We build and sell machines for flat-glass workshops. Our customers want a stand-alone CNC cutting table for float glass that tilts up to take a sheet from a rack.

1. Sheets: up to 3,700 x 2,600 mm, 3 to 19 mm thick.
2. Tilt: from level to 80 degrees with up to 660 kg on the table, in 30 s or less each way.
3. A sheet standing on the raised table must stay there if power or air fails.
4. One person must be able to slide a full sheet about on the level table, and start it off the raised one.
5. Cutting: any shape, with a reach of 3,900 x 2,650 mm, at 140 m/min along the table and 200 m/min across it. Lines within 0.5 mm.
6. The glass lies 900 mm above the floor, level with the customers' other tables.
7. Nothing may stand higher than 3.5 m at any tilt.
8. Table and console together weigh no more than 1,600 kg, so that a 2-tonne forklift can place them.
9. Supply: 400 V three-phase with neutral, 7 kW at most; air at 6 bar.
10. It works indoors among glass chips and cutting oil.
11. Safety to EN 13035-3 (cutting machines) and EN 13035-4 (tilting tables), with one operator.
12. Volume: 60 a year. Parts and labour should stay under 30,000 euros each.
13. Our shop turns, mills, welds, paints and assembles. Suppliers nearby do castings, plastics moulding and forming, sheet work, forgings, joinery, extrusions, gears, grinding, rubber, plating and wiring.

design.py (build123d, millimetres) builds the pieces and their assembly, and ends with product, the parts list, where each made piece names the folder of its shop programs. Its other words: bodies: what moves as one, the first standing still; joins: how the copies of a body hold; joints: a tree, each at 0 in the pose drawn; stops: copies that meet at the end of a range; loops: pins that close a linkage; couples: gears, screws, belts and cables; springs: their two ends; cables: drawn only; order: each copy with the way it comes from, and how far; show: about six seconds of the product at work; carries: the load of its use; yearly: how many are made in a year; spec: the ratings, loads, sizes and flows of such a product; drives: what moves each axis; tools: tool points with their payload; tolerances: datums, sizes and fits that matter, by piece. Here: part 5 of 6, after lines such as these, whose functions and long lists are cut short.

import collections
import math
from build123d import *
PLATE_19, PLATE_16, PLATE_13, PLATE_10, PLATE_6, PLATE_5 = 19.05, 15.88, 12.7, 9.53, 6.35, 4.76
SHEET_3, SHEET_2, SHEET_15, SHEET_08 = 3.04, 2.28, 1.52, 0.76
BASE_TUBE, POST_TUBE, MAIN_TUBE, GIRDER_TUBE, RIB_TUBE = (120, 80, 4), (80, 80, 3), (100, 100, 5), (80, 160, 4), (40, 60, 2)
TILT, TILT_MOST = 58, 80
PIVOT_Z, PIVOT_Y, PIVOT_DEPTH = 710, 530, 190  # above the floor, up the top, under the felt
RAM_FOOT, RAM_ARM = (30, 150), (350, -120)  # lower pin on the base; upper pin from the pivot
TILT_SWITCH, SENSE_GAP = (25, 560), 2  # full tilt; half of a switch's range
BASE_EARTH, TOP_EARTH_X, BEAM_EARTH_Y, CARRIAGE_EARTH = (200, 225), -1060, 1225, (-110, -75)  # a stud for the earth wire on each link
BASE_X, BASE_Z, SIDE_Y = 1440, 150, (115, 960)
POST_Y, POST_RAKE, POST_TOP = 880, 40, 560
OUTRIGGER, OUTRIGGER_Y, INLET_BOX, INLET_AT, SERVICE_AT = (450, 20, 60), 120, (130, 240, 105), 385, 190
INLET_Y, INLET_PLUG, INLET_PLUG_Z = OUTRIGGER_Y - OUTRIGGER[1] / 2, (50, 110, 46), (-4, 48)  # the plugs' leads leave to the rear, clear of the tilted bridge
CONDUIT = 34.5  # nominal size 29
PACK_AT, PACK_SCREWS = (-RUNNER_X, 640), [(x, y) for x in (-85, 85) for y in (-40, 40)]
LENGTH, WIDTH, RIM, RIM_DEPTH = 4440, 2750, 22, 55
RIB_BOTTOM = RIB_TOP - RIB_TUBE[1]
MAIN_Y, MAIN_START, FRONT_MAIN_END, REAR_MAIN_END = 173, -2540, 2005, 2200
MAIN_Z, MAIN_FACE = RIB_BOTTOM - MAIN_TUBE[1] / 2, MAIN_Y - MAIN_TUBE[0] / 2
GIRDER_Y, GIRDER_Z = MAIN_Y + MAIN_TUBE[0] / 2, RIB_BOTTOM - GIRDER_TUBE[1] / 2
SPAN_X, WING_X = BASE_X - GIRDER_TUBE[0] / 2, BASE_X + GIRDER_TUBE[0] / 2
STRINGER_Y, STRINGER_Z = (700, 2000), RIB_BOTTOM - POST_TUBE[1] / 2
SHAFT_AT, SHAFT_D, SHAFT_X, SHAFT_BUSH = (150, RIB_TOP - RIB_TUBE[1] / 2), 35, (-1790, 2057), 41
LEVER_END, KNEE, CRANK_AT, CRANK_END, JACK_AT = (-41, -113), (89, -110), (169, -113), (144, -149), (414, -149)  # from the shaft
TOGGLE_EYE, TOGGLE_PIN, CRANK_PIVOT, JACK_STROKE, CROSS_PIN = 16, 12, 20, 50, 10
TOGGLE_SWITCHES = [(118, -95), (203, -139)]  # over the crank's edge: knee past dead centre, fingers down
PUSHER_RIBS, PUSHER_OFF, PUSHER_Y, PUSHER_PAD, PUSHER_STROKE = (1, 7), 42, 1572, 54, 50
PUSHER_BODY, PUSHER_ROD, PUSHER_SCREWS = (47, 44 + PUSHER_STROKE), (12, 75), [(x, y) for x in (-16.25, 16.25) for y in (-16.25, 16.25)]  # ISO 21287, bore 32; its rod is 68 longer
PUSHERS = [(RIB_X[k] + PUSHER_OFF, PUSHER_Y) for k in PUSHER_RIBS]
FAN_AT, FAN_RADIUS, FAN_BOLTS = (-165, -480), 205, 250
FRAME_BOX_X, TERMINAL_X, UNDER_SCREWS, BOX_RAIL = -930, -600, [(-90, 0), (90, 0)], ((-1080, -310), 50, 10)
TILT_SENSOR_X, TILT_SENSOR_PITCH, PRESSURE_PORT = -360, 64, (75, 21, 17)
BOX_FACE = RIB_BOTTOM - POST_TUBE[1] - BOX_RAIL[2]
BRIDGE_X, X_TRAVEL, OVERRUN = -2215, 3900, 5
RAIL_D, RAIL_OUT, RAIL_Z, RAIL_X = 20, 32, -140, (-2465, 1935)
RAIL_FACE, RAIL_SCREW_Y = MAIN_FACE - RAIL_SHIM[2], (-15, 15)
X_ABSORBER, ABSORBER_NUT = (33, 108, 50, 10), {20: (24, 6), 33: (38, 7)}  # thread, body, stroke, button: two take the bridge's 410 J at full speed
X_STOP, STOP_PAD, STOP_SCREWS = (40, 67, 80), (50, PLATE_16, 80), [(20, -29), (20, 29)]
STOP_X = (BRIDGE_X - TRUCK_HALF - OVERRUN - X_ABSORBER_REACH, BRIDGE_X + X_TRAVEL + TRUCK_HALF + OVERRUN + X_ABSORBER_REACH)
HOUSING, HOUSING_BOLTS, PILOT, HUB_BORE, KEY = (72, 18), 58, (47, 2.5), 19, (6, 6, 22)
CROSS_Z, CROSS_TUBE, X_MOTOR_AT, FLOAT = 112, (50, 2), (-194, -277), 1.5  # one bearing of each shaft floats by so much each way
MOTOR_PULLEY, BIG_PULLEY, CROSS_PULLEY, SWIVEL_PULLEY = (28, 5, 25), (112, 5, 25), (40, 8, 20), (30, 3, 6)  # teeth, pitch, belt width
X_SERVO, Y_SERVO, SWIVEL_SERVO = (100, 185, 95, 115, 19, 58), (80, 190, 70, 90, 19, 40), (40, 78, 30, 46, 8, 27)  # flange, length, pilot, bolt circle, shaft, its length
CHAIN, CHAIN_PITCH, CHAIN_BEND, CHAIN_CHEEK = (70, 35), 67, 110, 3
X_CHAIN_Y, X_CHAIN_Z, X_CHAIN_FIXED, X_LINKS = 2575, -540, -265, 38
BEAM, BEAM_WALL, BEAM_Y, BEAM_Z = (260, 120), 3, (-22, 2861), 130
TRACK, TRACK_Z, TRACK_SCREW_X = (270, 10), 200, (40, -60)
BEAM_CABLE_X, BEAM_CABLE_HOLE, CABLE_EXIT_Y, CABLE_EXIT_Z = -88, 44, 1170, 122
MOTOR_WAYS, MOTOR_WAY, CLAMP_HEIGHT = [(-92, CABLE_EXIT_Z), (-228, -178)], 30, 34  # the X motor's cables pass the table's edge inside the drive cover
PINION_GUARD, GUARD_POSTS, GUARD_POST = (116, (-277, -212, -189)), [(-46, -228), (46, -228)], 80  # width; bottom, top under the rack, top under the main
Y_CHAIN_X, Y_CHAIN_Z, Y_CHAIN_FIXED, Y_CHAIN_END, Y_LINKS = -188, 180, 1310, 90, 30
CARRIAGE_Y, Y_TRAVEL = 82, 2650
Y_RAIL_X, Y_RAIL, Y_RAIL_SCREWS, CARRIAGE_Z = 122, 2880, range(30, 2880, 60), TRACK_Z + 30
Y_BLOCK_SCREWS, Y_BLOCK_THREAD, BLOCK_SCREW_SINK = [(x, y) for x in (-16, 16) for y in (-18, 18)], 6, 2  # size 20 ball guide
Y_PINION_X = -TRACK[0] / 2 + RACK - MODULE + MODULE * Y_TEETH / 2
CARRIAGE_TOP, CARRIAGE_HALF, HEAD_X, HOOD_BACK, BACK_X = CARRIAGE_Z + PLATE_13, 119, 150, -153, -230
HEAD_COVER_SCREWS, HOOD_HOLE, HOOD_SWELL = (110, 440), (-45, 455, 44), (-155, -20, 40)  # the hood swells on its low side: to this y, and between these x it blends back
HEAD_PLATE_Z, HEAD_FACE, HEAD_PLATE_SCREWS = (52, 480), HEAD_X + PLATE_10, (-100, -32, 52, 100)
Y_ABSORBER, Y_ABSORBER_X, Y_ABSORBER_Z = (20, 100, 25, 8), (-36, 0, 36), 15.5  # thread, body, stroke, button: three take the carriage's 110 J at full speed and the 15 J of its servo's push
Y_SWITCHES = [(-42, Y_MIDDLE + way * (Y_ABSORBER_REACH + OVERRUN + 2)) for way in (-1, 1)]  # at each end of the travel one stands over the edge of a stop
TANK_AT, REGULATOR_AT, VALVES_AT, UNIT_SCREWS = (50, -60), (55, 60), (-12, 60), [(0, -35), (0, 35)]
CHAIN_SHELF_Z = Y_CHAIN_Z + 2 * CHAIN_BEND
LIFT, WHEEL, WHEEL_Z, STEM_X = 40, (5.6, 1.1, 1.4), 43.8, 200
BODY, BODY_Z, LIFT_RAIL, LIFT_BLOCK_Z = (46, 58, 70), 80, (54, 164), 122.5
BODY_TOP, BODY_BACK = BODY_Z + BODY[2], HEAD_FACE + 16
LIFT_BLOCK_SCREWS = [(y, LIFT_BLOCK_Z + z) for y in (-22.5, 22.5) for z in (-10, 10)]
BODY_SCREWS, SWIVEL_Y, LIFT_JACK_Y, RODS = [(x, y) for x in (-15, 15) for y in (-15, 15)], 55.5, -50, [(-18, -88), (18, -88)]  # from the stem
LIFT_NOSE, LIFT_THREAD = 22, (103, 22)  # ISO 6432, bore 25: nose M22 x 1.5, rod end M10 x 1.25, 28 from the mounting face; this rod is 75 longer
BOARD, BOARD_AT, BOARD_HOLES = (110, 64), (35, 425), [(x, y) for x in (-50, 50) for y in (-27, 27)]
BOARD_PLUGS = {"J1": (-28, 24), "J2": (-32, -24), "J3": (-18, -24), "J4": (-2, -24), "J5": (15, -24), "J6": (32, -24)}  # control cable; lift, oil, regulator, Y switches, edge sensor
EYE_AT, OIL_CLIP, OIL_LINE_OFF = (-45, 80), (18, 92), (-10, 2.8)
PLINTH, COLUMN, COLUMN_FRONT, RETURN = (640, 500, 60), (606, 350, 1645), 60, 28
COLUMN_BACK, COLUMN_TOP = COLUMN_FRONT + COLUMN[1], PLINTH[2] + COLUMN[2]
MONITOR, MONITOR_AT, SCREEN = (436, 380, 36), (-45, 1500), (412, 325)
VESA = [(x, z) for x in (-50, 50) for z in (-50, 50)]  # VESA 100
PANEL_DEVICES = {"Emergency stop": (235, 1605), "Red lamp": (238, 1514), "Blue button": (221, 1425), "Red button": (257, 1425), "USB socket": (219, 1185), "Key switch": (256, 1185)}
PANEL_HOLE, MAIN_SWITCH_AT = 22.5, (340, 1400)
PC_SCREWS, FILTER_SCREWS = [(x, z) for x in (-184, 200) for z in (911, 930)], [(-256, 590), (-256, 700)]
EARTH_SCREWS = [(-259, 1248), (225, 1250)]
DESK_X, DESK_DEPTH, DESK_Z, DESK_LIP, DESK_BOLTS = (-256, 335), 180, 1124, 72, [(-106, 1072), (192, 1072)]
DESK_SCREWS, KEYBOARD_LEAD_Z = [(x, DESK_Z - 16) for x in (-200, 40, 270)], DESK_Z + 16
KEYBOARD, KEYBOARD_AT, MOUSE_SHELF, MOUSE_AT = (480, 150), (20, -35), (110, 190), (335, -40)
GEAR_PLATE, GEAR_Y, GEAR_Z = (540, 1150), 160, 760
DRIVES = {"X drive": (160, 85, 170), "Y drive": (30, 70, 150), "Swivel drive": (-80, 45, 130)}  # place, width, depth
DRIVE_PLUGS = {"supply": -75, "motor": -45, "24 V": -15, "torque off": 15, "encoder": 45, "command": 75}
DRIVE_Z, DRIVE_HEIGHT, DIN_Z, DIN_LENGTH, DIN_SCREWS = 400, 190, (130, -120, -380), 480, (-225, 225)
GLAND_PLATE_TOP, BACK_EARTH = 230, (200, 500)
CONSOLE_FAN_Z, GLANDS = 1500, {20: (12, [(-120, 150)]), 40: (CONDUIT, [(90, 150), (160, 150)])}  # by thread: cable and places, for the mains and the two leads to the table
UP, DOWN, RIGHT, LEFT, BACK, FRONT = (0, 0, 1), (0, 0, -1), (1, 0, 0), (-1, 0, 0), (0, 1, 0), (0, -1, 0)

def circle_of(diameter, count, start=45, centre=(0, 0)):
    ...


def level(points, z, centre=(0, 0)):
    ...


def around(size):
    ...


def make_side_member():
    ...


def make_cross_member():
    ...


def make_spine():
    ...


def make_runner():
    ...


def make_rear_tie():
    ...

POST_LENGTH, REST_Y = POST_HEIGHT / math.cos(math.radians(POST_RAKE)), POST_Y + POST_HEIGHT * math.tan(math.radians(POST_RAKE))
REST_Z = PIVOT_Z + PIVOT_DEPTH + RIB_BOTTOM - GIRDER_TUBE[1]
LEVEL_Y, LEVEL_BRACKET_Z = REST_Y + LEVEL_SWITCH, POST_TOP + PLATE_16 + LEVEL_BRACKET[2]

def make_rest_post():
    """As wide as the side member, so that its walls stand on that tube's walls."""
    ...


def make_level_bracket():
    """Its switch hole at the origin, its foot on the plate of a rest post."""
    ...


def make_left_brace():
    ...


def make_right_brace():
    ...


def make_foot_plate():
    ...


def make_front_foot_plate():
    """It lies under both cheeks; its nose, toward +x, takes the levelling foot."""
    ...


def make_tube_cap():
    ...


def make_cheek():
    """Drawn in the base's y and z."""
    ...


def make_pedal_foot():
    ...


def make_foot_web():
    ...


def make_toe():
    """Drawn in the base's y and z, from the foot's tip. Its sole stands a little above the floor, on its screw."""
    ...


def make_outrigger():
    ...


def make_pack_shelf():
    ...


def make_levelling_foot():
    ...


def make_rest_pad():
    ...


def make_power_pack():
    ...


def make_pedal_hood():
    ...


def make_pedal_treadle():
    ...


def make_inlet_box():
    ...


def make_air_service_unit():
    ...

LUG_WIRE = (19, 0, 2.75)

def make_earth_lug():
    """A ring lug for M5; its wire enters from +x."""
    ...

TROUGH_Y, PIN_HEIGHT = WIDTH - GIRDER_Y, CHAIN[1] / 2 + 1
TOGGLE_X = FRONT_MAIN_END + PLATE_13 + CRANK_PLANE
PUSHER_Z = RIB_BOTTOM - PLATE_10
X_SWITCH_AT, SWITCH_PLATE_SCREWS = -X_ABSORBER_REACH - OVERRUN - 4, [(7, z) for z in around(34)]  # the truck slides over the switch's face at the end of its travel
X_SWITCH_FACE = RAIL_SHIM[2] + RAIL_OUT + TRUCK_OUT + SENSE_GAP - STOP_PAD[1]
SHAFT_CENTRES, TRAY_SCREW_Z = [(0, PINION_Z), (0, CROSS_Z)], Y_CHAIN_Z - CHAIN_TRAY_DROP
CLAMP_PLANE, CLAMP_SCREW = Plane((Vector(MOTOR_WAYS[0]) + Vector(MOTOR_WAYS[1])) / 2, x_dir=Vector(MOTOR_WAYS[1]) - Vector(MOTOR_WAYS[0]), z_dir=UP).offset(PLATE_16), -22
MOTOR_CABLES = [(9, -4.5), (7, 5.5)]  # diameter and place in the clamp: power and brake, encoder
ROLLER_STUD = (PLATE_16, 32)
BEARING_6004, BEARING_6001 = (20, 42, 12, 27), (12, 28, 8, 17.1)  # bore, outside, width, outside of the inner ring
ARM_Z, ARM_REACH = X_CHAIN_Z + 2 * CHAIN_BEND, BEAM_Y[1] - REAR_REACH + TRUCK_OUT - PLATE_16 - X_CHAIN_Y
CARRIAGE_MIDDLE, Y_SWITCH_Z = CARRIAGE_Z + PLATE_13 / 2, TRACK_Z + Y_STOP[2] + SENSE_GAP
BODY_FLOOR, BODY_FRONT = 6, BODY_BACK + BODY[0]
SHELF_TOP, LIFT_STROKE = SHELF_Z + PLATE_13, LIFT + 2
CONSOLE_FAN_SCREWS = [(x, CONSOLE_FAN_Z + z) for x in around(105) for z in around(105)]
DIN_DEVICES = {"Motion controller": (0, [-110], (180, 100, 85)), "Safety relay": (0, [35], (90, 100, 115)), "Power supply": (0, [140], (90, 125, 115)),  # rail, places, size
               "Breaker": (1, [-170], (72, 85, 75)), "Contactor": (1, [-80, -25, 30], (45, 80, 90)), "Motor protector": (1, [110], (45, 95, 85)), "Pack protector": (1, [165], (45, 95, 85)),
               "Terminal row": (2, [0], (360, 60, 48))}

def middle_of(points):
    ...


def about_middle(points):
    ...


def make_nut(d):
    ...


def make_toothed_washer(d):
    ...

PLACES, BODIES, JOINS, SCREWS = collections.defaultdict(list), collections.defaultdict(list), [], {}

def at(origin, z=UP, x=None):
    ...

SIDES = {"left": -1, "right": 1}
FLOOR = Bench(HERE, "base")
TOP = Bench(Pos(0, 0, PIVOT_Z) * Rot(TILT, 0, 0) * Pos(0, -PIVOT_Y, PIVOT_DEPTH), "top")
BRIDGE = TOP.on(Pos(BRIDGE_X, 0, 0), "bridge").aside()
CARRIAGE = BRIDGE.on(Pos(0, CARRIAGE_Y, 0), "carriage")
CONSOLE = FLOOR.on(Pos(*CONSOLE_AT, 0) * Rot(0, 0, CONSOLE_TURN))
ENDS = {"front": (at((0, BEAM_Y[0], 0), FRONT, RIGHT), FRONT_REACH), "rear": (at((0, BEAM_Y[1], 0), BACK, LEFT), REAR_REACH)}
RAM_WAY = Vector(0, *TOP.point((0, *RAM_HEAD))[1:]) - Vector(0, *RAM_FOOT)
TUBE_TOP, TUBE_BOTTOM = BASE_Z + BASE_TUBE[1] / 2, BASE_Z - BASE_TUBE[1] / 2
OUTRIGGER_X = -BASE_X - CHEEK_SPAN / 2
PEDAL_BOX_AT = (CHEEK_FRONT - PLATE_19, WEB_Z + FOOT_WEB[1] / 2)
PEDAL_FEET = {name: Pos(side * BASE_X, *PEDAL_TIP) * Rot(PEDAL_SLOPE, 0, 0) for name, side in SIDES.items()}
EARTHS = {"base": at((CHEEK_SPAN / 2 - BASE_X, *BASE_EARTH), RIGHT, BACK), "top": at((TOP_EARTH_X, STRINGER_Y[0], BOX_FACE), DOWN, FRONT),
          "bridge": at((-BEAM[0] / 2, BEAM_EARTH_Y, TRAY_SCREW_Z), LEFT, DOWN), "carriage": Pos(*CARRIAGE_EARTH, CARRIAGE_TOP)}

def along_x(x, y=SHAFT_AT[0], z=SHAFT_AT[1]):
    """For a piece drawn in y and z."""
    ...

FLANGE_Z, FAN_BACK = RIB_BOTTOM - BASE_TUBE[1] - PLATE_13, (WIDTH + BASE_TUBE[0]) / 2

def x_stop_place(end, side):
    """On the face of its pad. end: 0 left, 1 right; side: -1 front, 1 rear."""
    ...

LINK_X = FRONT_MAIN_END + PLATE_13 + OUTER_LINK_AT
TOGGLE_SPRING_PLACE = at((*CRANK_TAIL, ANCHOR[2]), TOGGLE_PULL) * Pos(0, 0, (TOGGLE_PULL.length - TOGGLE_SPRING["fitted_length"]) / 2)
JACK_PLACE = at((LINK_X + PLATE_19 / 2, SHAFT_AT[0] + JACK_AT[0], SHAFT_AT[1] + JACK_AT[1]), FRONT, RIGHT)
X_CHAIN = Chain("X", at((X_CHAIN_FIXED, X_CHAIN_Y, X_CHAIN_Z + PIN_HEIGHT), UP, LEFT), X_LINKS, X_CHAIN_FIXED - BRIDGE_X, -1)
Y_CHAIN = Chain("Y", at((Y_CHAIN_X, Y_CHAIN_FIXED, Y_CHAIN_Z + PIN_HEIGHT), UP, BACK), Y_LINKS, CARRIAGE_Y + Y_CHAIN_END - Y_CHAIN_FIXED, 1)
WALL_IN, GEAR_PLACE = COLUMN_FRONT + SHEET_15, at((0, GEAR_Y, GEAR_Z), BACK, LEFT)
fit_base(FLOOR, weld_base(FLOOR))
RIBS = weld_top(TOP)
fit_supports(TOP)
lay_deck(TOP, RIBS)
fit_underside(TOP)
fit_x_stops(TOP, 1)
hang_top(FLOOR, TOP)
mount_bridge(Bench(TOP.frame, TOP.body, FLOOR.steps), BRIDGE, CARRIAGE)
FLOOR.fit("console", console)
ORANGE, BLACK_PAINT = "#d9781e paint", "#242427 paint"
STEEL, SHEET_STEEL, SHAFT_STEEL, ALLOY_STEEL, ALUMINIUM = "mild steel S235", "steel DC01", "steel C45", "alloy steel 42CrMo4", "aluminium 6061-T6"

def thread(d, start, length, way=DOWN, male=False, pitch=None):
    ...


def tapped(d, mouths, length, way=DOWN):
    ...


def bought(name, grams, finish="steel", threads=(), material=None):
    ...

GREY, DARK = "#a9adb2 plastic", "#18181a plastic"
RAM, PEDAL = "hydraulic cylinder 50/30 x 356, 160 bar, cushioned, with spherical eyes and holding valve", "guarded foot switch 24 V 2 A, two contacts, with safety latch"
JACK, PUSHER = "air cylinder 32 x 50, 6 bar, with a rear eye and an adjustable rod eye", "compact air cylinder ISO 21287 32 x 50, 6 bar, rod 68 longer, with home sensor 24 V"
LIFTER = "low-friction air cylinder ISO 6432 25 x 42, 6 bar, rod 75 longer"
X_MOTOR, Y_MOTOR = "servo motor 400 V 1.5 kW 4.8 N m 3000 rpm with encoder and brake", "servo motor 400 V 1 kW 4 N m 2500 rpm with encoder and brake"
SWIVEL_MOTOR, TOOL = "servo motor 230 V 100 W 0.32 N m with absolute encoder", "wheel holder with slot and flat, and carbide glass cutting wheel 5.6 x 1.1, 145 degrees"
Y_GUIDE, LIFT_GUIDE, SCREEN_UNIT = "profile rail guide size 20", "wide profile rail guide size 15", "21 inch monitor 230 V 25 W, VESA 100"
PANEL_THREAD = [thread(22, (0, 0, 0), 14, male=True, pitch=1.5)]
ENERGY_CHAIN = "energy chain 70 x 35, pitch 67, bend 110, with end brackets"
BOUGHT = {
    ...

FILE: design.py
    "Levelling foot": bought("levelling foot 100, M20, 20 kN", 1000, "black rubber", [thread(20, (0, 0, 56), 66, UP, True)], STEEL),
    "Rest pad": bought("thrust pad 60, M20, 15 kN", 600, "blackened steel", [thread(20, (0, 0, -28), 77, male=True)]),
    "Ram barrel": bought(RAM, 6500, BLACK_PAINT), "Ram rod": bought(RAM, 3800, "chrome"),
    "Power pack": bought("hydraulic power pack 400 V 1.5 kW, 6 l/min, 120 bar, relief at 140, with 24 V proportional valve and two ports on each line", 26000, "dark grey paint"),
    "Inlet box": bought("terminal box IP65 with two keyed multipole plugs, 400 V 16 A", 2600, "#4a4d52 paint", tapped(6, [(x, 0, 0) for x in around(80)], 16, FRONT)),
    "Air service unit": bought("air service unit G1/2: filter, regulator 6 bar, gauge", 900, "dark grey paint"),
    "Pedal hood": bought(PEDAL, 900, "#e3c628 paint"), "Pedal treadle": bought(PEDAL, 500, DARK),
    "Pedal box": bought("terminal box IP65 24 V", 160, GREY), "Frame box": bought("terminal box IP65 400 V 16 A", 700, GREY),
    "Proximity switch": bought("inductive proximity switch M12 24 V 0.2 W with plug", 28, "nickel", [thread(12, (0, 0, 0), 50, UP, True, 1)]),
    "Support jack barrel": bought(JACK, 380, "aluminium"), "Support jack rod": bought(JACK, 240, "chrome"),
    "Pusher barrel": bought(PUSHER, 330, "aluminium"), "Pusher rod": bought(PUSHER, 170, "chrome", tapped(8, [(0, 0, PUSHER_ROD[1])], 16)),
    "Lift barrel": bought(LIFTER, 200, "aluminium", [thread(22, (0, 0, 0), LIFT_NOSE, UP, True, 1.5)]),
    "Lift rod": bought(LIFTER, 130, "chrome", [thread(10, (0, 0, LIFT_THREAD[0]), LIFT_THREAD[1], UP, True, 1.25)]),
    "Fan valve": bought("air-operated flap valve 112 x 56, shut by its spring", 2000, "aluminium"),
    "Fan": bought("radial fan 400 V 2.2 kW, 900 m3/h, 4 kPa", 34000, "dark grey paint", tapped(10, level(circle_of(FAN_BOLTS, 4), 0), 15, UP)),
    "Valve terminal": bought("valve terminal, four bistable 5/2 solenoid valves 24 V 2 W and four inputs", 1300, GREY, [thread(10, PRESSURE_PORT, 11, LEFT, pitch=1)]),
    "Pressure switch": bought("air pressure switch 24 V, set to 5 bar, M10 x 1", 60, "brass", [thread(10, (0, 0, 0), 9, male=True, pitch=1)]),
    "Tilt sensor": bought("inclinometer 24 V 1 W, 0 to 90 degrees", 120, DARK),
    "X rail": bought("supported hardened shaft 20 x 4400", 14700),
    "X rack": bought("steel rack module 2, 20 x 20 x 3996", 11000, "blackened steel"),
    "Y rack": bought("steel rack module 2, 20 x 20 x 2765", 7600, "blackened steel"),
    **{name: bought(f"{what}, with eccentric stud M12, 6 kN", 190, threads=[thread(12, (0, 0, -ROLLER_STUD[0]), ROLLER_STUD[1] - ROLLER_STUD[0], male=True)])  # tread and stud as one piece
       for name, what in (("Guide roller", "U-groove track roller 42 for a 20 shaft"), ("Plain roller", "crowned track roller 35"))},
    "Belt idler": bought("belt idler 60 x 28 on an eccentric hub", 340),  # roller and hub as one piece
    "Guard post": bought(f"hexagon spacer M5 x {GUARD_POST}, male and female", 33, "zinc steel", [thread(5, (0, 0, 0), 10, male=True), thread(5, (0, 0, GUARD_POST), 12)]),
    **{name: bought(f"split rubber grommet for a {hole} hole", 5, "black rubber", material="rubber") for name, hole in (("Beam grommet", BEAM_CABLE_HOLE), ("Plate grommet", MOTOR_WAY), ("Console grommet", PANEL_HOLE))},
    "Oil clip": bought("P-clip for a 4 hose", 1, "zinc steel"), "Cable clamp": bought("stand-off clamp for two cables", 15, DARK, material="PA6"),
    "X absorber": bought("hydraulic shock absorber M33 x 1.5, stroke 50, 330 J", 600, "blackened steel", [thread(X_ABSORBER[0], (0, 0, 0), X_ABSORBER[1], male=True, pitch=1.5)]),
    "Y absorber": bought("double-ended hydraulic shock absorber M20 x 1.5, stroke 25, 55 J", 230, "blackened steel", [thread(Y_ABSORBER[0], (0, 0, Y_ABSORBER[1] / 2), Y_ABSORBER[1], male=True, pitch=1.5)]),
    **{f"{axis} absorber nut": bought(f"lock nut M{d} x 1.5", grams, "blackened steel", [thread(d, (0, 0, 0), ABSORBER_NUT[d][1], UP, pitch=1.5)])
       for axis, d, grams in (("X", X_ABSORBER[0], 22), ("Y", Y_ABSORBER[0], 9))},
    "Chain link": bought(ENERGY_CHAIN, 34, DARK, material="PA6"),
    **{f"{end} chain bracket": bought(ENERGY_CHAIN, 28, DARK, material="PA6") for end in ("Fixed", "Moving")},
    "X motor": bought(X_MOTOR, 4300, BLACK_PAINT), "X motor rotor": bought(X_MOTOR, 1500),
    "Y motor": bought(Y_MOTOR, 3200, BLACK_PAINT), "Y motor rotor": bought(Y_MOTOR, 1000),
    "Swivel motor": bought(SWIVEL_MOTOR, 340, BLACK_PAINT), "Swivel motor rotor": bought(SWIVEL_MOTOR, 110),
    "Motor pulley": bought("timing pulley 5MGT, 28 teeth, for a 25 belt", 280, threads=tapped(5, [(-HUB_BORE / 2 - 7, 0, MOTOR_PULLEY[2] + 9)], 7, RIGHT)),
    "Big pulley": bought("timing pulley 5MGT, 112 teeth, for a 25 belt", 1500, "aluminium", tapped(5, [(-HUB_BORE / 2 - 7, 0, BIG_PULLEY[2] + 9)], 7, RIGHT)),
    "Cross pulley": bought("timing pulley 8MGT, 40 teeth, for a 20 belt", 520, "aluminium", tapped(5, [(-HUB_BORE / 2 - 7, 0, CROSS_PULLEY[2] + 9)], 7, RIGHT)),
    **{name: bought(f"timing pulley HTD 3M, 30 teeth, bore {bore}", 25, "aluminium", tapped(4, [(-bore / 2 - 7, 0, SWIVEL_PULLEY[2] + 9)], 7, RIGHT))
       for name, bore in (("Stem pulley", BEARING_6001[0]), ("Swivel pulley", SWIVEL_SERVO[4]))},
    **{name: bought(f"timing belt {size}", grams, "black rubber", material="rubber") for name, size, grams in (("Motor belt", "GT3 775-5MGT-25", 80), ("Cross belt", "GT3 1040-8MGT-20", 120), ("Swivel belt", "HTD 201-3M-6", 3))},
    "Y rail": bought(Y_GUIDE, 6300), "Y block": bought(Y_GUIDE, 300, threads=tapped(5, level(Y_BLOCK_SCREWS, 30), Y_BLOCK_THREAD)),
    "Lift rail": bought(LIFT_GUIDE, 310), "Lift block": bought(LIFT_GUIDE, 190, threads=tapped(4, level(LIFT_BLOCK_SCREWS, 16), 6)),
    "Wheel holder": bought(TOOL, 13), "Cutting wheel": bought(TOOL, 0.2, "dark grey paint"),
    "Oil tank": bought("cutting oil tank 0.5 l with stud M8", 480, "white plastic", [thread(8, (0, 0, 0), 11, male=True)]),
    "Pressure regulator": bought("proportional pressure regulator 24 V 3 W, 0 to 6 bar", 290, GREY),
    "Head valves": bought("two 3/2 solenoid valves 24 V 2 W on one base, for lift and oil", 170, GREY),
    "Edge sensor": bought("photoelectric sensor 24 V 0.7 W", 20, DARK),
    "Board post": bought("hexagon spacer M3 x 10, male and female", 2, "brass", [thread(3, (0, 0, 0), 6, male=True), thread(3, (0, 0, 10), 8)]),
    "Monitor": bought(SCREEN_UNIT, 3600, DARK, tapped(4, level(VESA, 0), 12, UP)), "Screen": bought(SCREEN_UNIT, 700, "#b4cfe4 plastic"),
    "Keyboard": bought("USB keyboard 5 V 0.5 W", 700, DARK), "Mouse": bought("USB mouse 5 V 0.5 W", 95, DARK),
    "Computer": bought("industrial PC 230 V 60 W", 4200, "dark grey paint", tapped(5, level(about_middle(PC_SCREWS), 0), 12, UP)),
    "Mains filter": bought("mains filter 400 V 16 A, three phases and neutral", 800, "aluminium", tapped(5, level(about_middle(FILTER_SCREWS), 0), 12, UP)),
    "Earth block": bought("earth terminal block 6 mm2", 60, "brass", tapped(5, [(0, 0, 0)], 12, UP)),
    "Earth lug": bought("ring cable lug M5, 4 mm2, for the earth terminal", 2, "copper", material="copper"),
    "Stop disc": bought("legend disc 86 for an emergency stop", 10, "#e2b21e plastic"), "Legend plate": bought("self-adhesive legend plate 32 x 18", 1, GREY),
    "Emergency stop": bought("emergency stop button 22 mm, two NC contacts, 24 V 3 A", 70, "#c0281e plastic", PANEL_THREAD),
    "Red lamp": bought("LED pilot lamp 22 mm, 24 V 0.4 W", 25, "#f0283c plastic", PANEL_THREAD),
    "Blue button": bought("push button 22 mm, blue, 24 V 3 A", 35, "#3a62a8 plastic", PANEL_THREAD),
    "Red button": bought("push button 22 mm, red, 24 V 3 A", 35, "#b02a22 plastic", PANEL_THREAD),
    "USB socket": bought("USB panel socket 22 mm, 5 V", 25, "chrome", PANEL_THREAD),
    "Key switch": bought("key switch 22 mm, 24 V 3 A", 60, "chrome", PANEL_THREAD),
    "Main switch": bought("main switch 400 V 25 A, four poles, lockable", 160, DARK, PANEL_THREAD),
    **{f"Ring nut M{d}": bought(f"lock nut M{d} x 1.5", round(d / 6), DARK, [thread(d, (0, 0, 5), 5, pitch=1.5)]) for d in (22, *GLANDS)},
    **{f"Cable gland M{d}": bought(f"cable gland M{d} with cord grip", d, DARK, [thread(d, (0, 0, 0), 11, male=True, pitch=1.5)]) for d in GLANDS},
    "Console fan": bought("fan 120 x 25, 24 V 4 W", 160, DARK, tapped(4, [(x, y - CONSOLE_FAN_Z, 25) for x, y in CONSOLE_FAN_SCREWS], 25)),
    "DIN rail": bought("top-hat rail EN 60715 35 x 7.5", 160, "zinc steel"),
    **{name: bought(f"servo drive {rating} with brake output and safe torque off", grams, GREY)
       for name, rating, grams in (("X drive", "400 V 1.5 kW 14 A peak", 2400), ("Y drive", "400 V 1 kW 9 A peak", 1800), ("Swivel drive", "230 V 100 W 3 A peak", 800))},
    **{name: bought(f"{what} with rail clip", grams, GREY) for name, what, grams in (
        ("Motion controller", "motion controller 24 V 12 W, 32 inputs and 16 outputs,", 650), ("Safety relay", "configurable safety relay 24 V 4 W, delayed contacts,", 520), ("Power supply", "power supply 230 V to 24 V 10 A", 1000),
        ("Breaker", "circuit breaker 400 V 16 A, three poles and neutral,", 460), ("Contactor", "contactor 400 V 12 A, coil 24 V,", 380), ("Motor protector", "motor protector 400 V 6.3 A", 300),
        ("Pack protector", "motor protector 400 V 4 A", 300), ("Terminal row", "row of 60 terminals 2.5 mm2", 600))},
}


def joint(name, kind, on, moves, bench, centre, axis, span=None, **words):
    return {"name": name, "type": kind, "on": on, "moves": moves, "at": bench.point(centre), "axis": bench.way(axis), **({"range": list(span)} if span else {}), **words}


def on_toggle(point):
    return LINK_X, SHAFT_AT[0] + point[0], SHAFT_AT[1] + point[1]


def on_toggle_spring(along):
    return TOP.on(along_x(FRONT_MAIN_END + PLATE_13) * TOGGLE_SPRING_PLACE).point((0, 0, along))


FRONT_END, HEAD = BRIDGE.on(ENDS["front"][0]), CARRIAGE.on(Pos(STEM_X, 0, 0))
JOINTS = [
    joint("tilt", "hinge", "base", "top", FLOOR, (0, 0, PIVOT_Z), RIGHT, (-TILT, TILT_MOST - TILT)),
    *(j for name, side in SIDES.items() for j in (
        joint(f"{name} ram swing", "hinge", "base", f"{name} barrel", FLOOR, (side * BASE_X, *RAM_FOOT), RIGHT),
        joint(f"{name} ram", "slide", f"{name} barrel", f"{name} rod", FLOOR, (side * BASE_X, *RAM_FOOT), tuple(RAM_WAY.normalized())))),
    joint("support jack swing", "hinge", "top", "jack barrel", TOP, on_toggle(JACK_AT), RIGHT),
    joint("support jack", "slide", "jack barrel", "jack rod", TOP, on_toggle(JACK_AT), FRONT, (-JACK_STROKE, 0)),
    joint("toggle crank", "hinge", "top", "toggle crank", TOP, on_toggle(CRANK_AT), RIGHT),
    joint("toggle knee", "hinge", "toggle crank", "toggle link", TOP, on_toggle(KNEE), RIGHT),
    joint("supports", "hinge", "top", "supports", TOP, (0, *SHAFT_AT), RIGHT),
    *(joint(f"{name} pusher", "slide", "top", f"{name} pusher", TOP, (*place, 0), UP, (0, PUSHER_STROKE)) for name, place in zip(SIDES, PUSHERS)),
    joint("X", "slide", "top", "bridge", BRIDGE, (0, RAIL_FACE - RAIL_OUT, RAIL_Z), RIGHT, (-OVERRUN, X_TRAVEL + OVERRUN), after={"tilt": -TILT}),  # it leaves home only with the top level
    *(joint(f"{name} pinion", "hinge", "bridge", f"{name} pinion", BRIDGE.on(place), (*SHAFT_CENTRES[0], 0), UP if name == "front" else DOWN) for name, (place, _) in ENDS.items()),
    joint("cross shaft", "hinge", "bridge", "cross shaft", FRONT_END, (*SHAFT_CENTRES[1], 0), UP),
    joint("X rotor", "hinge", "bridge", "X rotor", FRONT_END, (*X_MOTOR_AT, 0), UP),
    joint("Y", "slide", "bridge", "carriage", CARRIAGE, (Y_RAIL_X, 0, TRACK_Z), BACK, (-OVERRUN, Y_TRAVEL + OVERRUN)),
    joint("Y rotor", "hinge", "carriage", "Y rotor", CARRIAGE, (Y_PINION_X, 0, CARRIAGE_TOP), UP),
    joint("lift", "slide", "carriage", "head", CARRIAGE, (HEAD_FACE, 0, LIFT_BLOCK_Z), UP, (-LIFT, 0)),
    joint("swivel", "hinge", "head", "stem", HEAD, (0, 0, BODY_Z), UP),
    joint("swivel rotor", "hinge", "head", "swivel rotor", HEAD, (0, SWIVEL_Y, BODY_TOP), UP),
    joint("wheel", "hinge", "stem", "wheel", HEAD, (0, 0, WHEEL_Z), BACK),
    *(joint(body, "hinge", before, body, chain.bench, (x, 0, z), FRONT, (-0.5 - bend, 36 - bend), limp=True) for chain in (X_CHAIN, Y_CHAIN)
      for body, before, (x, z), bend in zip(chain.bodies, [chain.ends[0], *chain.bodies], chain.pins(), chain.bends())),
]


def run_axis(chain, start, end, seconds):
    count, rest = round(abs(end - start) / CHAIN_PITCH), chain.bends()
    steps, last = [], {}
    for k in range(1, count + 1):
        travel = start + (end - start) * k / count
        angles = {body: round(bend - drawn, 3) + 0 for body, bend, drawn in list(zip(chain.bodies, chain.bends(travel), rest))[1:-1]}
        steps.append({"move": {chain.axis: travel, **{body: a for body, a in angles.items() if last.get(body) != a}}, "seconds": round(seconds / count, 3), "steady": True})
        last = angles
    return steps


# Electrics
#   400 V 3N~ 16 A  five-core mains cord, main switch, filter, breaker. One contactor feeds the X (1.5 kW, 14 A peak), Y (1 kW, 9 A peak) and swivel (100 W, 3 A peak) drives;
#                   two more, each with a motor protector set to its motor, feed the fan (2.2 kW, 4.6 A) and the power pack (1.5 kW, 3.4 A). Cores of 1.5 mm2 to these motors.
#   230 V           from one phase and the neutral, behind the breaker: computer (60 W), monitor (25 W), power supply; the swivel drive takes its phase from the contactor.
#   24 V 10 A       power supply: motion controller, safety relay, the drives' logic and brake outputs, valves, sensors, lamp, console fan, head board (0.5 A).
#   Each drive has six plugs: supply from the contactor, motor and brake, 24 V, torque off from the safety relay, encoder, and command from the controller.
#   Each servo has a power and brake cable and an encoder cable: drive, terminal row, console lead, inlet box, pivot lead, frame box, X chain, beam, (Y chain,) motor.
#   Console lead and pivot lead are each two polyamide conduits of 29 bore, with plugs of their own. One takes the five motor cables and earth (55 % full), the other
#   the three encoder cables, the head's and the valve terminal's cables, and one multicore from each box for its switches and valve (54 %).
#   Pedals, tilt, toggle and X switches reach the console by the inlet and frame boxes; inclinometer, pressure switch and the pushers' sensors by the valve terminal's inputs;
#   the two Y switches, edge sensor, head valves and regulator by the head board and its control cable.
#   The safety relay feeds the three contactors' coils, and the controller switches the fan's and the pack's on their other side.
#   The emergency stop has the drives brake; 0.3 s later the safety relay takes their torque and their contactor, and the brakes close. Fan and pack drop at once.
#   The safety relay feeds the pack's valve only while a pedal is held, and its raising coil only while the toggle's switch finds the knee past dead centre.
#   To raise the top the controller also wants 5 bar of air, the fan off, the pushers home, and bridge and carriage at their home switches.
#   It ramps the valve by the inclinometer: 5 degrees a second at most, 1 in the last five, and shut at the level and full-tilt switches.
#   The supports fold and the fan runs only while the level switch is made; bridge and carriage run only when the supports are down and the pushers home as well.
#   Earth runs in every power cable, and from stud to stud: console, base, top, bridge, carriage.
#   Each conduit is drawn as one cable; cable ties and the boxes' glands are left off
# Air, 6 bar        service unit, pivot hose, valve terminal: support jack and pushers (two hoses each), fan valve (one); on through both chains to the regulator, lift valve and lift.
# Oil               power pack: two hoses to each ram's holding valve; the rams stand in parallel, and the top's frame keeps them in step. Cutting oil: tank, oil valve, wheel, by its own weight.
CABLES, EARTH_WIRE = [], 3.6
POWER, SIGNAL, AIR, RUBBER, EARTH = "#e0762a plastic", "#8d949c plastic", "#3f7fd0 plastic", "black rubber", "#7fb534 plastic"
NEUTRAL = "#7fb8e6 plastic"


def course(bench, *corners):
    return [(bench.body, Vector(bench.point(corner))) for corner in corners]


def cable(d, finish, corners, bend=None):
    """A cable or hose through (body, point) corners, each rounded to suit its diameter, or that of the sheath it lies in."""
    legs = [b - a for (_, a), (_, b) in zip(corners, corners[1:])]
    through = [(*corners[0], legs[0])]
    room = [leg.length * (0.8 if k in (0, len(legs) - 1) else 0.49) for k, leg in enumerate(legs)]
    for (body, corner), before, after, *rooms in zip(corners[1:], legs, legs[1:], room, room[1:]):
        cut = min(3.5 * (bend or d) * math.tan(math.radians(before.get_angle(after) / 2)), *rooms)
        if cut < 1.1 * (bend or d):
            through.append((body, corner, before.normalized() + after.normalized()))
        else:
            through += [(body, corner - before.normalized() * cut, before), (body, corner + after.normalized() * cut, after)]
    through.append((*corners[-1], legs[-1]))
    CABLES.append({"d": d, "finish": finish, "through": [[body, [round(c, 2) + 0 for c in p], [round(c, 4) + 0 for c in way.normalized()]] for body, p, way in through]})

def lane(corners, across, u, v, pitch=9):
    """The corners of one cable in a bundle, u and v places from its middle; across is the bundle's u at its start."""
    ways = [(b - a).normalized() for (_, a), (_, b) in zip(corners, corners[1:])]
    off, shifted = (Vector(across) * u + ways[0].cross(Vector(across)) * v) * pitch, []
    for (body, corner), before, after in zip(corners, ways[:1] + ways, ways + ways[-1:]):
        mitre = (before + after).normalized()
        shifted.append((body, corner + off - before * (off.dot(mitre) / before.dot(mitre))))
        off -= mitre * (2 * off.dot(mitre))
    return shifted


def through_chain(chain):
    pins = chain.pins()
    middles = [((a[0] + b[0]) / 2, 0, (a[1] + b[1]) / 2) for a, b in zip(pins, pins[1:])]
    return [*course(chain.bench, (-CHAIN_PITCH / 2, 0, 0)), *(course(chain.bench.on(body=body), p)[0] for body, p in zip(chain.bodies, middles)),
            *course(chain.bench.on(body=chain.ends[1]), (chain.reach - CHAIN_PITCH / 2, 0, 2 * CHAIN_BEND))]


def wire_bridge():
    under, lower, upper = RIB_BOTTOM - POST_TUBE[1] - 28, X_CHAIN_Z + PIN_HEIGHT, ARM_Z + PIN_HEIGHT
    shaft_y, beam_z, head = BEAM_Y[1] - 25, CABLE_EXIT_Z, HEAD.on(body="head")
    trunk = [*course(TOP, (FRAME_BOX_X, STRINGER_Y[0] + 55, under), (FRAME_BOX_X, 2080, under), (-100, 2080, under), (-100, 2440, under), (-100, 2440, lower), (-100, X_CHAIN_Y, lower)),
             *through_chain(X_CHAIN),
             *course(BRIDGE, (105, X_CHAIN_Y, upper), (105, shaft_y, upper), (-58, shaft_y, upper), (-58, shaft_y, -80), (BEAM_CABLE_X, shaft_y, 10), (BEAM_CABLE_X, shaft_y, beam_z))]
    onward = [*course(BRIDGE, (BEAM_CABLE_X, CABLE_EXIT_Y, beam_z), (Y_CHAIN_X, CABLE_EXIT_Y, beam_z), (Y_CHAIN_X, CABLE_EXIT_Y, Y_CHAIN_Z + PIN_HEIGHT)), *through_chain(Y_CHAIN),
              *course(CARRIAGE, (Y_CHAIN_X, 25, CHAIN_SHELF_Z + PIN_HEIGHT), (Y_CHAIN_X - 8, HOOD_HOLE[0], HOOD_HOLE[1]), (-90, HOOD_HOLE[0], HOOD_HOLE[1]))]
    clamp, half = FRONT_END.on(CLAMP_PLANE.location), math.dist(*MOTOR_WAYS) / 2
    for (d, off), (u, v), x, plug in zip(MOTOR_CABLES, ((-0.5, 0.5), (1.5, 0.5)), (-305, -320), (0.65, 0.9)):
        plug_y = BEAM_Y[0] + (plug - 0.08) * X_SERVO[1]
        cable(d, POWER, lane(trunk + course(BRIDGE, (BEAM_CABLE_X, 300, beam_z)), RIGHT, u, v)
              + course(clamp, (-half, off, -100), (-half, off, CLAMP_HEIGHT), (half, off, CLAMP_HEIGHT), (half, off, -PLATE_16 - CLAMP_HEIGHT))
              + course(BRIDGE, (x, BEAM_Y[0] + CLAMP_HEIGHT, X_MOTOR_AT[1]), (x, plug_y, X_MOTOR_AT[1]), (X_MOTOR_AT[0] - 0.7 * X_SERVO[0], plug_y, X_MOTOR_AT[1])))
    y_plug = lambda share, x: course(CARRIAGE, (x, -35, 450), (x, 0, z := CARRIAGE_TOP + (share - 0.08) * Y_SERVO[1]), (Y_PINION_X + 0.7 * Y_SERVO[0], 0, z))
    swivel_plug = lambda share, y, x: (course(CARRIAGE, (40, -20, 430), (120, y, 355), (x, y, 355))
                                       + course(head, (x - STEM_X, SWIVEL_Y, z := BODY_TOP - (share - 0.08) * SWIVEL_SERVO[1]), (0.7 * SWIVEL_SERVO[0], SWIVEL_Y, z)))
    for d, finish, (u, v), tail in ((9, POWER, (0.5, 0.5), y_plug(0.65, 10)), (7, POWER, (-1.5, 0.5), y_plug(0.9, -5)), (7, POWER, (-1.5, -0.5), swivel_plug(0.65, 30, 262)), (7, POWER, (1.5, -0.5), swivel_plug(0.9, 45, 278)),
                                    (9, SIGNAL, (0.5, -0.5), course(CARRIAGE, (60, -65, 435), (225, -65, 435)) + on_board("J1", 55)[::-1])):
        cable(d, finish, lane(trunk + onward, RIGHT, u, v) + tail)
    outlet = (STRINGER_Y[0] + 20, BOX_FACE - 17)
    cable(8, AIR, course(TOP, (TERMINAL_X + 75, *outlet), (-440, *outlet), (-440, 2080, under)) + lane(trunk + onward, RIGHT, -0.5, -0.5)[2:]
          + course(CARRIAGE, (REGULATOR_AT[0], -35, 450), (*REGULATOR_AT, 410), (*REGULATOR_AT, CARRIAGE_TOP + 95)))
    lug = lambda bench, link: course(bench.on(EARTHS[link]), LUG_WIRE, (LUG_WIRE[0] + 22, 0, LUG_WIRE[2]))
    cable(EARTH_WIRE, EARTH, course(TOP.on(EARTHS["top"]), LUG_WIRE, (50, 0, LUG_WIRE[2])) + course(TOP, (TOP_EARTH_X - 50, STRINGER_Y[0] - 50, under), (TOP_EARTH_X - 50, 850, under), (FRAME_BOX_X, 950, under))
          + trunk[1:] + onward[:1]
          + course(BRIDGE, (-150, CABLE_EXIT_Y, beam_z)) + lug(BRIDGE, "bridge")[::-1], bend=6)
    cable(EARTH_WIRE, EARTH, lug(BRIDGE, "bridge") + onward[1:] + course(CARRIAGE, (-29, CARRIAGE_EARTH[1], 430)) + lug(CARRIAGE, "carriage")[::-1], bend=6)


def on_board(plug, out):
    y, z = (a + b for a, b in zip(BOARD_AT, BOARD_PLUGS[plug]))
    return course(CARRIAGE, (HEAD_FACE + 18, y, z), (HEAD_FACE + 11.6 + out, y, z))


def wire_head():
    c, valves, regulator = CARRIAGE, CARRIAGE_TOP + 70, CARRIAGE_TOP + 95
    for plug, y, end in (("J2", 66, (VALVES_AT[0], 72, valves)), ("J3", 74, (VALVES_AT[0] + 8, 80, valves)), ("J4", 82, (REGULATOR_AT[0], 76, regulator))):
        cable(4, SIGNAL, on_board(plug, 30) + course(c, (HEAD_FACE + 42, y, 366), (end[0], y, 366), end))
    for y, switch in zip((20, 26), Y_SWITCHES):
        cable(4, SIGNAL, on_board("J5", 30) + course(c, (HEAD_FACE + 42, y, 366), (10, y, 330), (*switch, 330), (*switch, Y_SWITCH_Z + 62)))
    x = HEAD_FACE + 5.5
    cable(4, SIGNAL, on_board("J6", 55) + course(c, (HEAD_FACE + 66, 60, 330), (x, -6, 310), (x, -6, 230), (x, EYE_AT[0], 185), (x, EYE_AT[0], EYE_AT[1] + 16)))
    cable(6, AIR, course(c, (REGULATOR_AT[0] - 25, REGULATOR_AT[1], 275), (VALVES_AT[0] + 18, VALVES_AT[1], 275)))
    port = SHELF_TOP + 55 + LIFT_STROKE
    cable(6, AIR, course(c, (VALVES_AT[0], 48, valves), (VALVES_AT[0], 48, 350), (70, 14, 350), (262, 14, 345), (262, LIFT_JACK_Y, port), (STEM_X + 28, LIFT_JACK_Y, port)))
    cable(4, RUBBER, course(c, (TANK_AT[0] + 52, TANK_AT[1], CARRIAGE_TOP + 20), (125, TANK_AT[1], CARRIAGE_TOP + 20), (125, 5, CARRIAGE_TOP + 20), (VALVES_AT[0], 5, CARRIAGE_TOP + 20), (VALVES_AT[0], VALVES_AT[1] - 26, CARRIAGE_TOP + 20)))
    clip = (BODY_FRONT - STEM_X + OIL_LINE_OFF[1], OIL_CLIP[0] + OIL_LINE_OFF[0])
    cable(4, RUBBER, course(c, (VALVES_AT[0], VALVES_AT[1] - 26, 290), (VALVES_AT[0], 14, 290), (248, 14, 290))
          + course(HEAD.on(body="head"), (48, clip[1], 175), (clip[0] + 6, clip[1], 130), (*clip, OIL_CLIP[1] + 12), (*clip, OIL_CLIP[1]), (*clip, 68), (7, 2, WHEEL_Z + 3)))


def wire_top():
    face, y = BOX_FACE, STRINGER_Y[0]
    cable(8, SIGNAL, course(TOP, (FRAME_BOX_X + 75, y + 20, face - 17), (TERMINAL_X - 75, y + 20, face - 17)))
    fan = (FAN_AT[0], FAN_BACK + 120)
    cable(11, RUBBER, course(TOP, (FRAME_BOX_X + 50, y + 55, face - 40), (FRAME_BOX_X + 50, fan[1], face - 40), (*fan, face - 40), (*fan, FAN_AT[1] + 90)))
    cross_y, cross_z = 1020, GIRDER_Z - GIRDER_TUBE[1] / 2 - 11  # under the girders, behind the rams
    for end, side in ((0, -1), (1, 1)):
        x, beyond, plug = FRAME_BOX_X - 45 + side * 10, STOP_X[end] + side * 60, X_SWITCH_FACE + 62
        cable(5, SIGNAL, course(TOP, (x, y + 55, face - 35), (x, cross_y, cross_z), (side * 1530, cross_y, cross_z), (side * 1530, 2450, -225), (beyond, 2450, -225), (beyond, WIDTH - MAIN_FACE + STOP_PAD[1] + plug + 25, -225))
              + course(TOP.on(x_stop_place(end, 1)), (60, plug + 25, 0), (X_SWITCH_AT, plug + 25, 0), (X_SWITCH_AT, plug, 0)))

    for k, place in enumerate(TOGGLE_SWITCHES):
        x, run, (_, *switch) = FRAME_BOX_X + 32 - 10 * k, cross_y + 36 + 8 * k, on_toggle(place)
        plug = TOGGLE_X - SENSE_GAP - 62
        beside = plug - 30 - 10 * k
        cable(5, SIGNAL, course(TOP, (x, y + 55, face - 35), (x, run, cross_z), (beside, run, cross_z), (beside, y, -200), (beside, *switch), (plug, *switch)))
    switch_x, switch_y, input_z = TERMINAL_X + PRESSURE_PORT[0] + 52, y - PRESSURE_PORT[1], face - PRESSURE_PORT[2]
    cable(4, SIGNAL, course(TOP, *((*p, input_z) for p in ((switch_x, switch_y), (switch_x + 25, switch_y), (switch_x + 25, y - 75), (TERMINAL_X + 40, y - 75), (TERMINAL_X + 40, y - 35)))))
    cable(4, SIGNAL, course(TOP, *((*p, input_z) for p in ((TILT_SENSOR_X, y - 22), (TILT_SENSOR_X, y - 90), (TERMINAL_X, y - 90), (TERMINAL_X, y - 35)))))

    def port(valve, off):
        x = TERMINAL_X - 60 + 40 * valve + off
        return course(TOP, (x, y + 55, face - 45), (x, y + 110, face - 45))

    for k, (x, pusher_y) in enumerate(PUSHERS):
        for off, z in ((-6, PUSHER_Z + 8 - PUSHER_BODY[1]), (6, PUSHER_Z - 8)):
            run = pusher_y - 70 + off
            cable(6, AIR, port(k, off) + course(TOP, (TERMINAL_X - 60 + 40 * k + off, run, cross_z), (x + 70 + off, run, cross_z), (x + 70 + off, pusher_y, z), (x + PUSHER_BODY[0] / 2 + 12, pusher_y, z)))
        start, sensor = TERMINAL_X - 44 + 8 * k, pusher_y + PUSHER_BODY[0] / 2 + 2.5
        cable(3, SIGNAL, course(TOP, (start, y + 35, input_z), (start, y + 110, input_z), (start, sensor, cross_z), (x, sensor, cross_z), (x, sensor, PUSHER_Z + 15 - PUSHER_BODY[1])))
    cable(6, AIR, port(2, 0) + course(TOP, (140, y + 110, face - 45), (140, WIDTH / 2 - 25, FLANGE_Z - 25)))
    jack, jack_x = TOP.on(JACK_PLACE, "jack barrel"), LINK_X + PLATE_19 / 2
    for off, z in ((-6, 35), (6, 135)):
        run = cross_y + 16 - off
        cable(6, AIR, port(3, off) + course(TOP, (TERMINAL_X + 60 + off, run, cross_z), (jack_x, run, cross_z), (jack_x, 700, -290)) + course(jack, (0, -82, z), (0, -33, z)))


def over_pivot(x, off, end):
    """Up beside the left cheeks, then along the pivot's axis, where the lead only twists; off: from the axis, in the top's y and z."""
    beside = (PIVOT_Y + off[0], off[1] - PIVOT_DEPTH)
    _, y, z = TOP.point((x, *beside))
    return course(FLOOR, (x, y, 330), (x, y, z)) + course(TOP, (end, *beside))


def wire_base():
    inlet, back, service = OUTRIGGER_X - INLET_AT, SIDE_Y[0] + 230, OUTRIGGER_X - SERVICE_AT
    for side, x, y, z in ((1, -1295, 400, 400), (-1, -1250, 445, 440)):  # the pivot lead: power, signals
        start, end = inlet + 25 * side, FRAME_BOX_X + 25 * side
        cable(CONDUIT, DARK, course(FLOOR, (start, 70, BASE_Z + 75), (start, 70, z + 40), (start + 120, y, z), (x, y, z))
              + over_pivot(x, (-15, 18 * side), end) + course(TOP, (end, STRINGER_Y[0] - 55, BOX_FACE - 26)))
    supply = (STRINGER_Y[0] - 20, BOX_FACE - 17)
    cable(10, AIR, course(FLOOR, (service - 52, OUTRIGGER_Y - 11, 305), (service - 110, OUTRIGGER_Y - 11, 305), (service - 110, 200, 400), (-1700, 350, 400), (-1335, 350, 400))
          + over_pivot(-1335, (-50, 0), -770) + course(TOP, (-770, *supply), (TERMINAL_X - 75, *supply)))
    for k, (name, side) in enumerate(SIDES.items()):
        x, foot = side * BASE_X, FLOOR.on(PEDAL_FEET[name])
        cable(9, SIGNAL, course(foot, (-10, 198, 45), (-10, 250, 60), (-40, 300, 135), (0, 345, 120)) + course(FLOOR, (x, PEDAL_BOX_AT[0] - 50, PEDAL_BOX_AT[1])))
        inside, run, z = x - side * 48, back + 26 * (side < 0), TUBE_TOP + 4
        cable(6, SIGNAL, course(FLOOR, (x, *PEDAL_BOX_AT), (x, -14, PEDAL_BOX_AT[1]), (x, -14, 215), (inside, 0, 290), (inside, 75, 290), (x - side * 140, 75, 290), (x - side * 140, run, z),
                                (inlet + 20 + 14 * k, run, z), (inlet + 20 + 14 * k, INLET_Y, BASE_Z + 55)))
    by_post, by_cheek, under_plate = SPAN_X - 30, SPAN_X - 125, POST_TOP - 30
    level_lead = [(BASE_X, LEVEL_Y, REST_Z - SENSE_GAP - 62), (BASE_X, LEVEL_Y, under_plate), (by_post, LEVEL_Y, under_plate), (by_post, REST_Y - 25, under_plate), (by_post, POST_Y, TUBE_TOP + 4)]
    tilt_lead = [(SPAN_X - SENSE_GAP - 62, *TILT_SWITCH), (by_cheek, *TILT_SWITCH), (by_cheek, 50, 300)]
    for k, (lead, x) in enumerate(((level_lead, by_post), (tilt_lead, by_cheek))):
        run = back + 8 + 7 * k
        cable(5, SIGNAL, course(FLOOR, *lead, (x, run, TUBE_TOP + 4), (inlet - 10 - 12 * k, run, TUBE_TOP + 4), (inlet - 10 - 12 * k, INLET_Y, BASE_Z + 55)))
    pack = FLOOR.on(Pos(*PACK_AT, TUBE_TOP + PLATE_10))
    for d, start, run in ((11, course(pack, (-45, 145, 200), (-190, 145, 200)), 440), (6, course(pack, (-85, 0, 208), (-160, 0, 208)), 420)):
        cable(d, RUBBER, start + course(FLOOR, (PACK_AT[0] - 190, run, TUBE_TOP + 8), (inlet - 50 + (d < 8) * 14, run, TUBE_TOP + 8), (inlet - 50 + (d < 8) * 14, INLET_Y, BASE_Z + 55)))
    for name, side in SIDES.items():
        ram = FLOOR.on(at((side * BASE_X, *RAM_FOOT), RAM_WAY, RIGHT), f"{name} barrel")
        for k, z in enumerate((210, 260)):
            y, height = -20 + 40 * k, 130 - 40 * k
            cable(14, RUBBER, course(pack, (side * 65, y, height), (side * 260, y, height)) + course(FLOOR, (side * 1150 if side > 0 else -1200, PACK_AT[1] + y, 300 - 30 * k), (side * BASE_X, 560, 290 + 50 * k))
                  + course(ram, (0, 170, z), (0, 70, z)))
    near = lambda x, y, z: course(FLOOR.on(EARTHS["base"]), (x, y, z), LUG_WIRE)
    cable(EARTH_WIRE, EARTH, course(FLOOR, (inlet + 48, INLET_Y, BASE_Z + 55), (inlet + 48, back - 7, TUBE_TOP + 4), (-1340, back - 7, TUBE_TOP + 4)) + near(70, 0, LUG_WIRE[2]))
    cable(EARTH_WIRE, EARTH, near(50, 0, LUG_WIRE[2])[::-1] + course(FLOOR, (-1350, 250, 330)) + over_pivot(-1350, (18, 0), TOP_EARTH_X) + course(TOP.on(EARTHS["top"]), (60, 0, LUG_WIRE[2]), LUG_WIRE))


def wire_console():
    g = CONSOLE.on(GEAR_PLACE)
    of_console = lambda x, y, z: (-x, z - GEAR_Z, y - GEAR_Y)

    def terminal(name, side, k=0, along=0):
        rail, places, (width, height, depth) = DIN_DEVICES[name]
        return places[k] + 9 - width // 2 + 14 * along, DIN_Z[rail] + side * 0.38 * height, SHEET_2 + 0.7 * depth

    def plug(name, use):
        x, width, depth = DRIVES[name]
        return x + 12 - width / 2, DRIVE_Z + DRIVE_PLUGS[use], SHEET_2 + depth + 14

    def jumper(d, finish, a, b, z):
        cable(d, finish, course(g, a, (*a[:2], z), (*b[:2], z), b))

    switch, ((mains, [(mains_x, mains_z)]), (_, leads)) = of_console(COLUMN[0] / 2 - 48, *MAIN_SWITCH_AT), GLANDS.values()
    filter_x, filter_y, _ = of_console(FILTER_SCREWS[0][0], 0, middle_of(FILTER_SCREWS)[1])
    cable(mains, RUBBER, course(CONSOLE, (mains_x, COLUMN_BACK + 150, 0), (mains_x, COLUMN_BACK + 150, mains_z), (mains_x, COLUMN_BACK - 80, mains_z))  # from a floor duct
          + course(g, (-180, -560, 170), (-180, switch[1], switch[2]), switch))
    cable(10, RUBBER, course(g, (switch[0] - 8, switch[1], switch[2] - 9.5), (switch[0] - 8, switch[1], 20), (226, switch[1], 20), (226, switch[1], -60), (226, 100, -60), (filter_x, 20, -60), (filter_x, filter_y + 75, -60)))
    breaker = terminal("Breaker", -1)
    cable(10, RUBBER, course(g, (filter_x, filter_y - 75, -60), (filter_x, filter_y - 120, -60), (286, filter_y - 200, -60), (286, filter_y - 200, 125), (*breaker[:2], 125), breaker))
    for k in range(3):
        jumper(7, RUBBER, terminal("Breaker", 1, 0, k), terminal("Contactor", 1, k), 105 + 8 * k)
    for k, protector in enumerate(("Motor protector", "Pack protector")):
        jumper(7, RUBBER, terminal("Contactor", -1, k + 1), terminal(protector, -1), 105 + 8 * k)
        jumper(7, RUBBER, terminal(protector, -1, 0, 2), terminal("Terminal row", 1, 0, 22 + k), 122)
    for k, name in enumerate(DRIVES):
        for d, finish, use, end, z in ((7, RUBBER, "supply", terminal("Contactor", -1, 0, k), 214), (8, POWER, "motor", terminal("Terminal row", 1, 0, 19 - 4 * k), 222),
                                       (4, SIGNAL, "24 V", terminal("Power supply", -1, 0, 5 - k), 207), (4, SIGNAL, "torque off", terminal("Safety relay", 1, 0, 5 - k), 229),
                                       (7, POWER, "encoder", terminal("Terminal row", 1, 0, 5 - k), 243), (6, SIGNAL, "command", terminal("Motion controller", 1, 0, 11 - k), 235)):
            jumper(d, finish, plug(name, use), end, z)
    jumper(3, NEUTRAL, terminal("Breaker", 1, 0, 3), plug("Swivel drive", "supply"), 200)
    jumper(6, RUBBER, terminal("Breaker", 1, 0, 4), terminal("Power supply", -1), 140)
    jumper(5, SIGNAL, terminal("Power supply", 1), terminal("Safety relay", 1, 0, 2), 136)
    jumper(5, SIGNAL, terminal("Power supply", 1, 0, 1), terminal("Motion controller", 1, 0, 8), 144)
    for k in range(3):
        jumper(4, SIGNAL, terminal("Safety relay", -1, 0, k), terminal("Contactor", 1, k, 2), 132)
    jumper(10, SIGNAL, terminal("Motion controller", -1), terminal("Terminal row", 1), 135)
    for k in (1, 2):
        jumper(4, SIGNAL, terminal("Motion controller", -1, 0, 9 + k), terminal("Contactor", 1, k, 1), 140)
    jumper(5, SIGNAL, terminal("Safety relay", 1, 0, 1), terminal("Motion controller", 1, 0, 7), 130)
    jumper(7, SIGNAL, terminal("Safety relay", -1, 0, 3), terminal("Terminal row", 1, 0, 2), 150)  # pedals, toggle switch and the pack's valve
    jumper(5, SIGNAL, terminal("Power supply", 1, 0, 4), terminal("Terminal row", 1, 0, 1), 160)
    plug_x, plug_y, floor = OUTRIGGER_X - INLET_AT - (INLET_BOX[0] + INLET_PLUG[0]) / 2, INLET_Y - 20, CONDUIT / 2
    for k, ((lead_x, lead_z), z) in enumerate(zip(leads, INLET_PLUG_Z)):  # the console lead: power, signals; it lies on the floor round the tilted bridge
        beside, behind = -2725 + 45 * k, 525 - 45 * k
        to_table = (course(g, (-lead_x, DIN_Z[2] - DIN_DEVICES["Terminal row"][2][1] / 2, 22), (-lead_x, lead_z - GEAR_Z, 22))
                    + course(CONSOLE, (lead_x, COLUMN_BACK + 120, lead_z), (lead_x, COLUMN_BACK + 280, floor), (lead_x, COLUMN_BACK + 540 - 32 * k, floor))
                    + course(FLOOR, (beside, behind, floor), (plug_x - 170, behind, floor), (plug_x, behind, BASE_Z + z), (plug_x, plug_y, BASE_Z + z)))
        cable(CONDUIT, "#e4e4e4 plastic", to_table)
        if k == 0:
            cable(EARTH_WIRE, EARTH, to_table, bend=CONDUIT)  # its earth core
    for k, (name, (x, z)) in enumerate(PANEL_DEVICES.items()):
        back, end = of_console(x, COLUMN_FRONT + 48 - 1.5 * (k == 0), z), terminal("Safety relay", 1) if k == 0 else terminal("Motion controller", 1, 0, k)
        if name == "USB socket":
            cable(4, SIGNAL, course(g, back, (*back[:2], -25), (-190, 300, -25), (-190, 260, -40)))
        elif name == "Key switch":
            cable(4, SIGNAL, course(g, back, (*back[:2], -25), (-200, back[1], -25), (-200, back[1], 140), (*end[:2], 140), end))
        else:
            cable(4, SIGNAL, course(g, back, (*back[:2], 145 + 5 * k), (back[0], 230, 145 + 5 * k), (*end[:2], 145), end))
    computer_top, screen, keys = middle_of(PC_SCREWS)[1] + 100 - GEAR_Z, of_console(MONITOR_AT[0], COLUMN_FRONT, MONITOR_AT[1] - 120), of_console(KEYBOARD_AT[0] - 1.5, KEYBOARD_AT[1] + KEYBOARD[1] / 2, KEYBOARD_LEAD_Z)
    for x in (-7, 7):
        cable(7, RUBBER, course(g, (screen[0] + x, *screen[1:]), (screen[0] + x, screen[1], -60), (screen[0] + x, computer_top, -60)))
    cable(4, RUBBER, course(g, keys, (*keys[:2], -60), (keys[0], computer_top, -60)))
    x = KEYBOARD_AT[0] + 2
    cable(3, RUBBER, course(CONSOLE, (MOUSE_AT[0], MOUSE_AT[1] + 56, DESK_Z + 8), (MOUSE_AT[0], 45, DESK_Z + 8), (x, 45, KEYBOARD_LEAD_Z), (x, 100, KEYBOARD_LEAD_Z), (x, 100, computer_top + GEAR_Z)))
    for d, x, end in ((6, -170, terminal("Motion controller", 1)), (7, -158, terminal("Breaker", 1, 0, 3))):
        cable(d, SIGNAL if d == 6 else RUBBER, course(g, (x, computer_top, -60), (x, 360, -60), (x, 360, 125 + 4 * d), (*end[:2], 125 + 4 * d), end))
    fan, supply = of_console(55, COLUMN_BACK - 12, CONSOLE_FAN_Z - 60), [terminal("Power supply", 1, 0, k) for k in (2, 3)]
    for k, finish in enumerate(("#c0281e plastic", RUBBER)):
        cable(2, finish, course(g, *((x + 3 * k, y, z) for x, y, z in (fan, (fan[0], 560, 240), (-20, 240, 240))), (*supply[k][:2], 150), supply[k]))
    for (x, z), way in zip(EARTH_SCREWS, (1, -1)):
        stud = of_console(x, WALL_IN + 16, z)
        cable(EARTH_WIRE, EARTH, course(g, stud, (*stud[:2], -50), (way * 286, 380, -50), (way * 286, 380, 60), (way * 286, -440, 60), (way * 171, -440, 80), (way * 171, *terminal("Terminal row", -1)[1:])))
    stud, end = of_console(BACK_EARTH[0], COLUMN_BACK - 16, BACK_EARTH[1]), terminal("Terminal row", -1, 0, 1)
    cable(EARTH_WIRE, EARTH, course(g, stud, (*stud[:2], 200), (stud[0], -620, 200), (end[0], -620, 100), (*end[:2], 100), end))  # long enough to lay the back aside


wire_base()
wire_top()
wire_bridge()
wire_head()
wire_console()


def placed(name, piece):
    return [place * piece for place in PLACES[name]]


if __name__ == "__main__":
    assembly = Compound(children=[
        *placed("Cross member", make_cross_member()),  # Cross member
        *placed("Side member", make_side_member()),  # Side member
        *placed("Spine", make_spine()),  # Spine
        *placed("Runner", make_runner()),  # Runner
        *placed("Tube cap", make_tube_cap()),  # Tube cap
        *placed("Cheek", make_cheek()),  # Cheek
        *placed("Left brace", make_left_brace()),  # Left brace
        *placed("Right brace", make_right_brace()),  # Right brace
        *placed("Front foot plate", make_front_foot_plate()),  # Front foot plate
        *placed("Foot plate", make_foot_plate()),  # Foot plate
        *placed("Rest post", make_rest_post()),  # Rest post
        *placed("Level bracket", make_level_bracket()),  # Level bracket
        *placed("Foot web", make_foot_web()),  # Foot web
        *placed("Pedal foot", make_pedal_foot()),  # Pedal foot
        *placed("Toe", make_toe()),  # Toe
        *placed("Outrigger", make_outrigger()),  # Outrigger
        *placed("Pack shelf", make_pack_shelf()),  # Pack shelf
        *placed("Rear tie", make_rear_tie()),  # Rear tie
        *placed("Nut M20", make_nut(20)),  # Nut M20
        *placed("Levelling foot", make_levelling_foot()),  # Levelling foot
        *placed("Rest pad", make_rest_pad()),  # Rest pad
        *placed("Power pack", make_power_pack()),  # Power pack
        *placed("Inlet box", make_inlet_box()),  # Inlet box
        *placed("Toothed washer M6", make_toothed_washer(6)),  # Toothed washer M6
        *placed("Air service unit", make_air_service_unit()),  # Air service unit
        *placed("Earth lug", make_earth_lug()),  # Earth lug
        *placed("Toothed washer M5", make_toothed_washer(5)),  # Toothed washer M5
        *placed("Pedal hood", make_pedal_hood()),  # Pedal hood
        *placed("Pedal treadle", make_pedal_treadle()),  # Pedal treadle
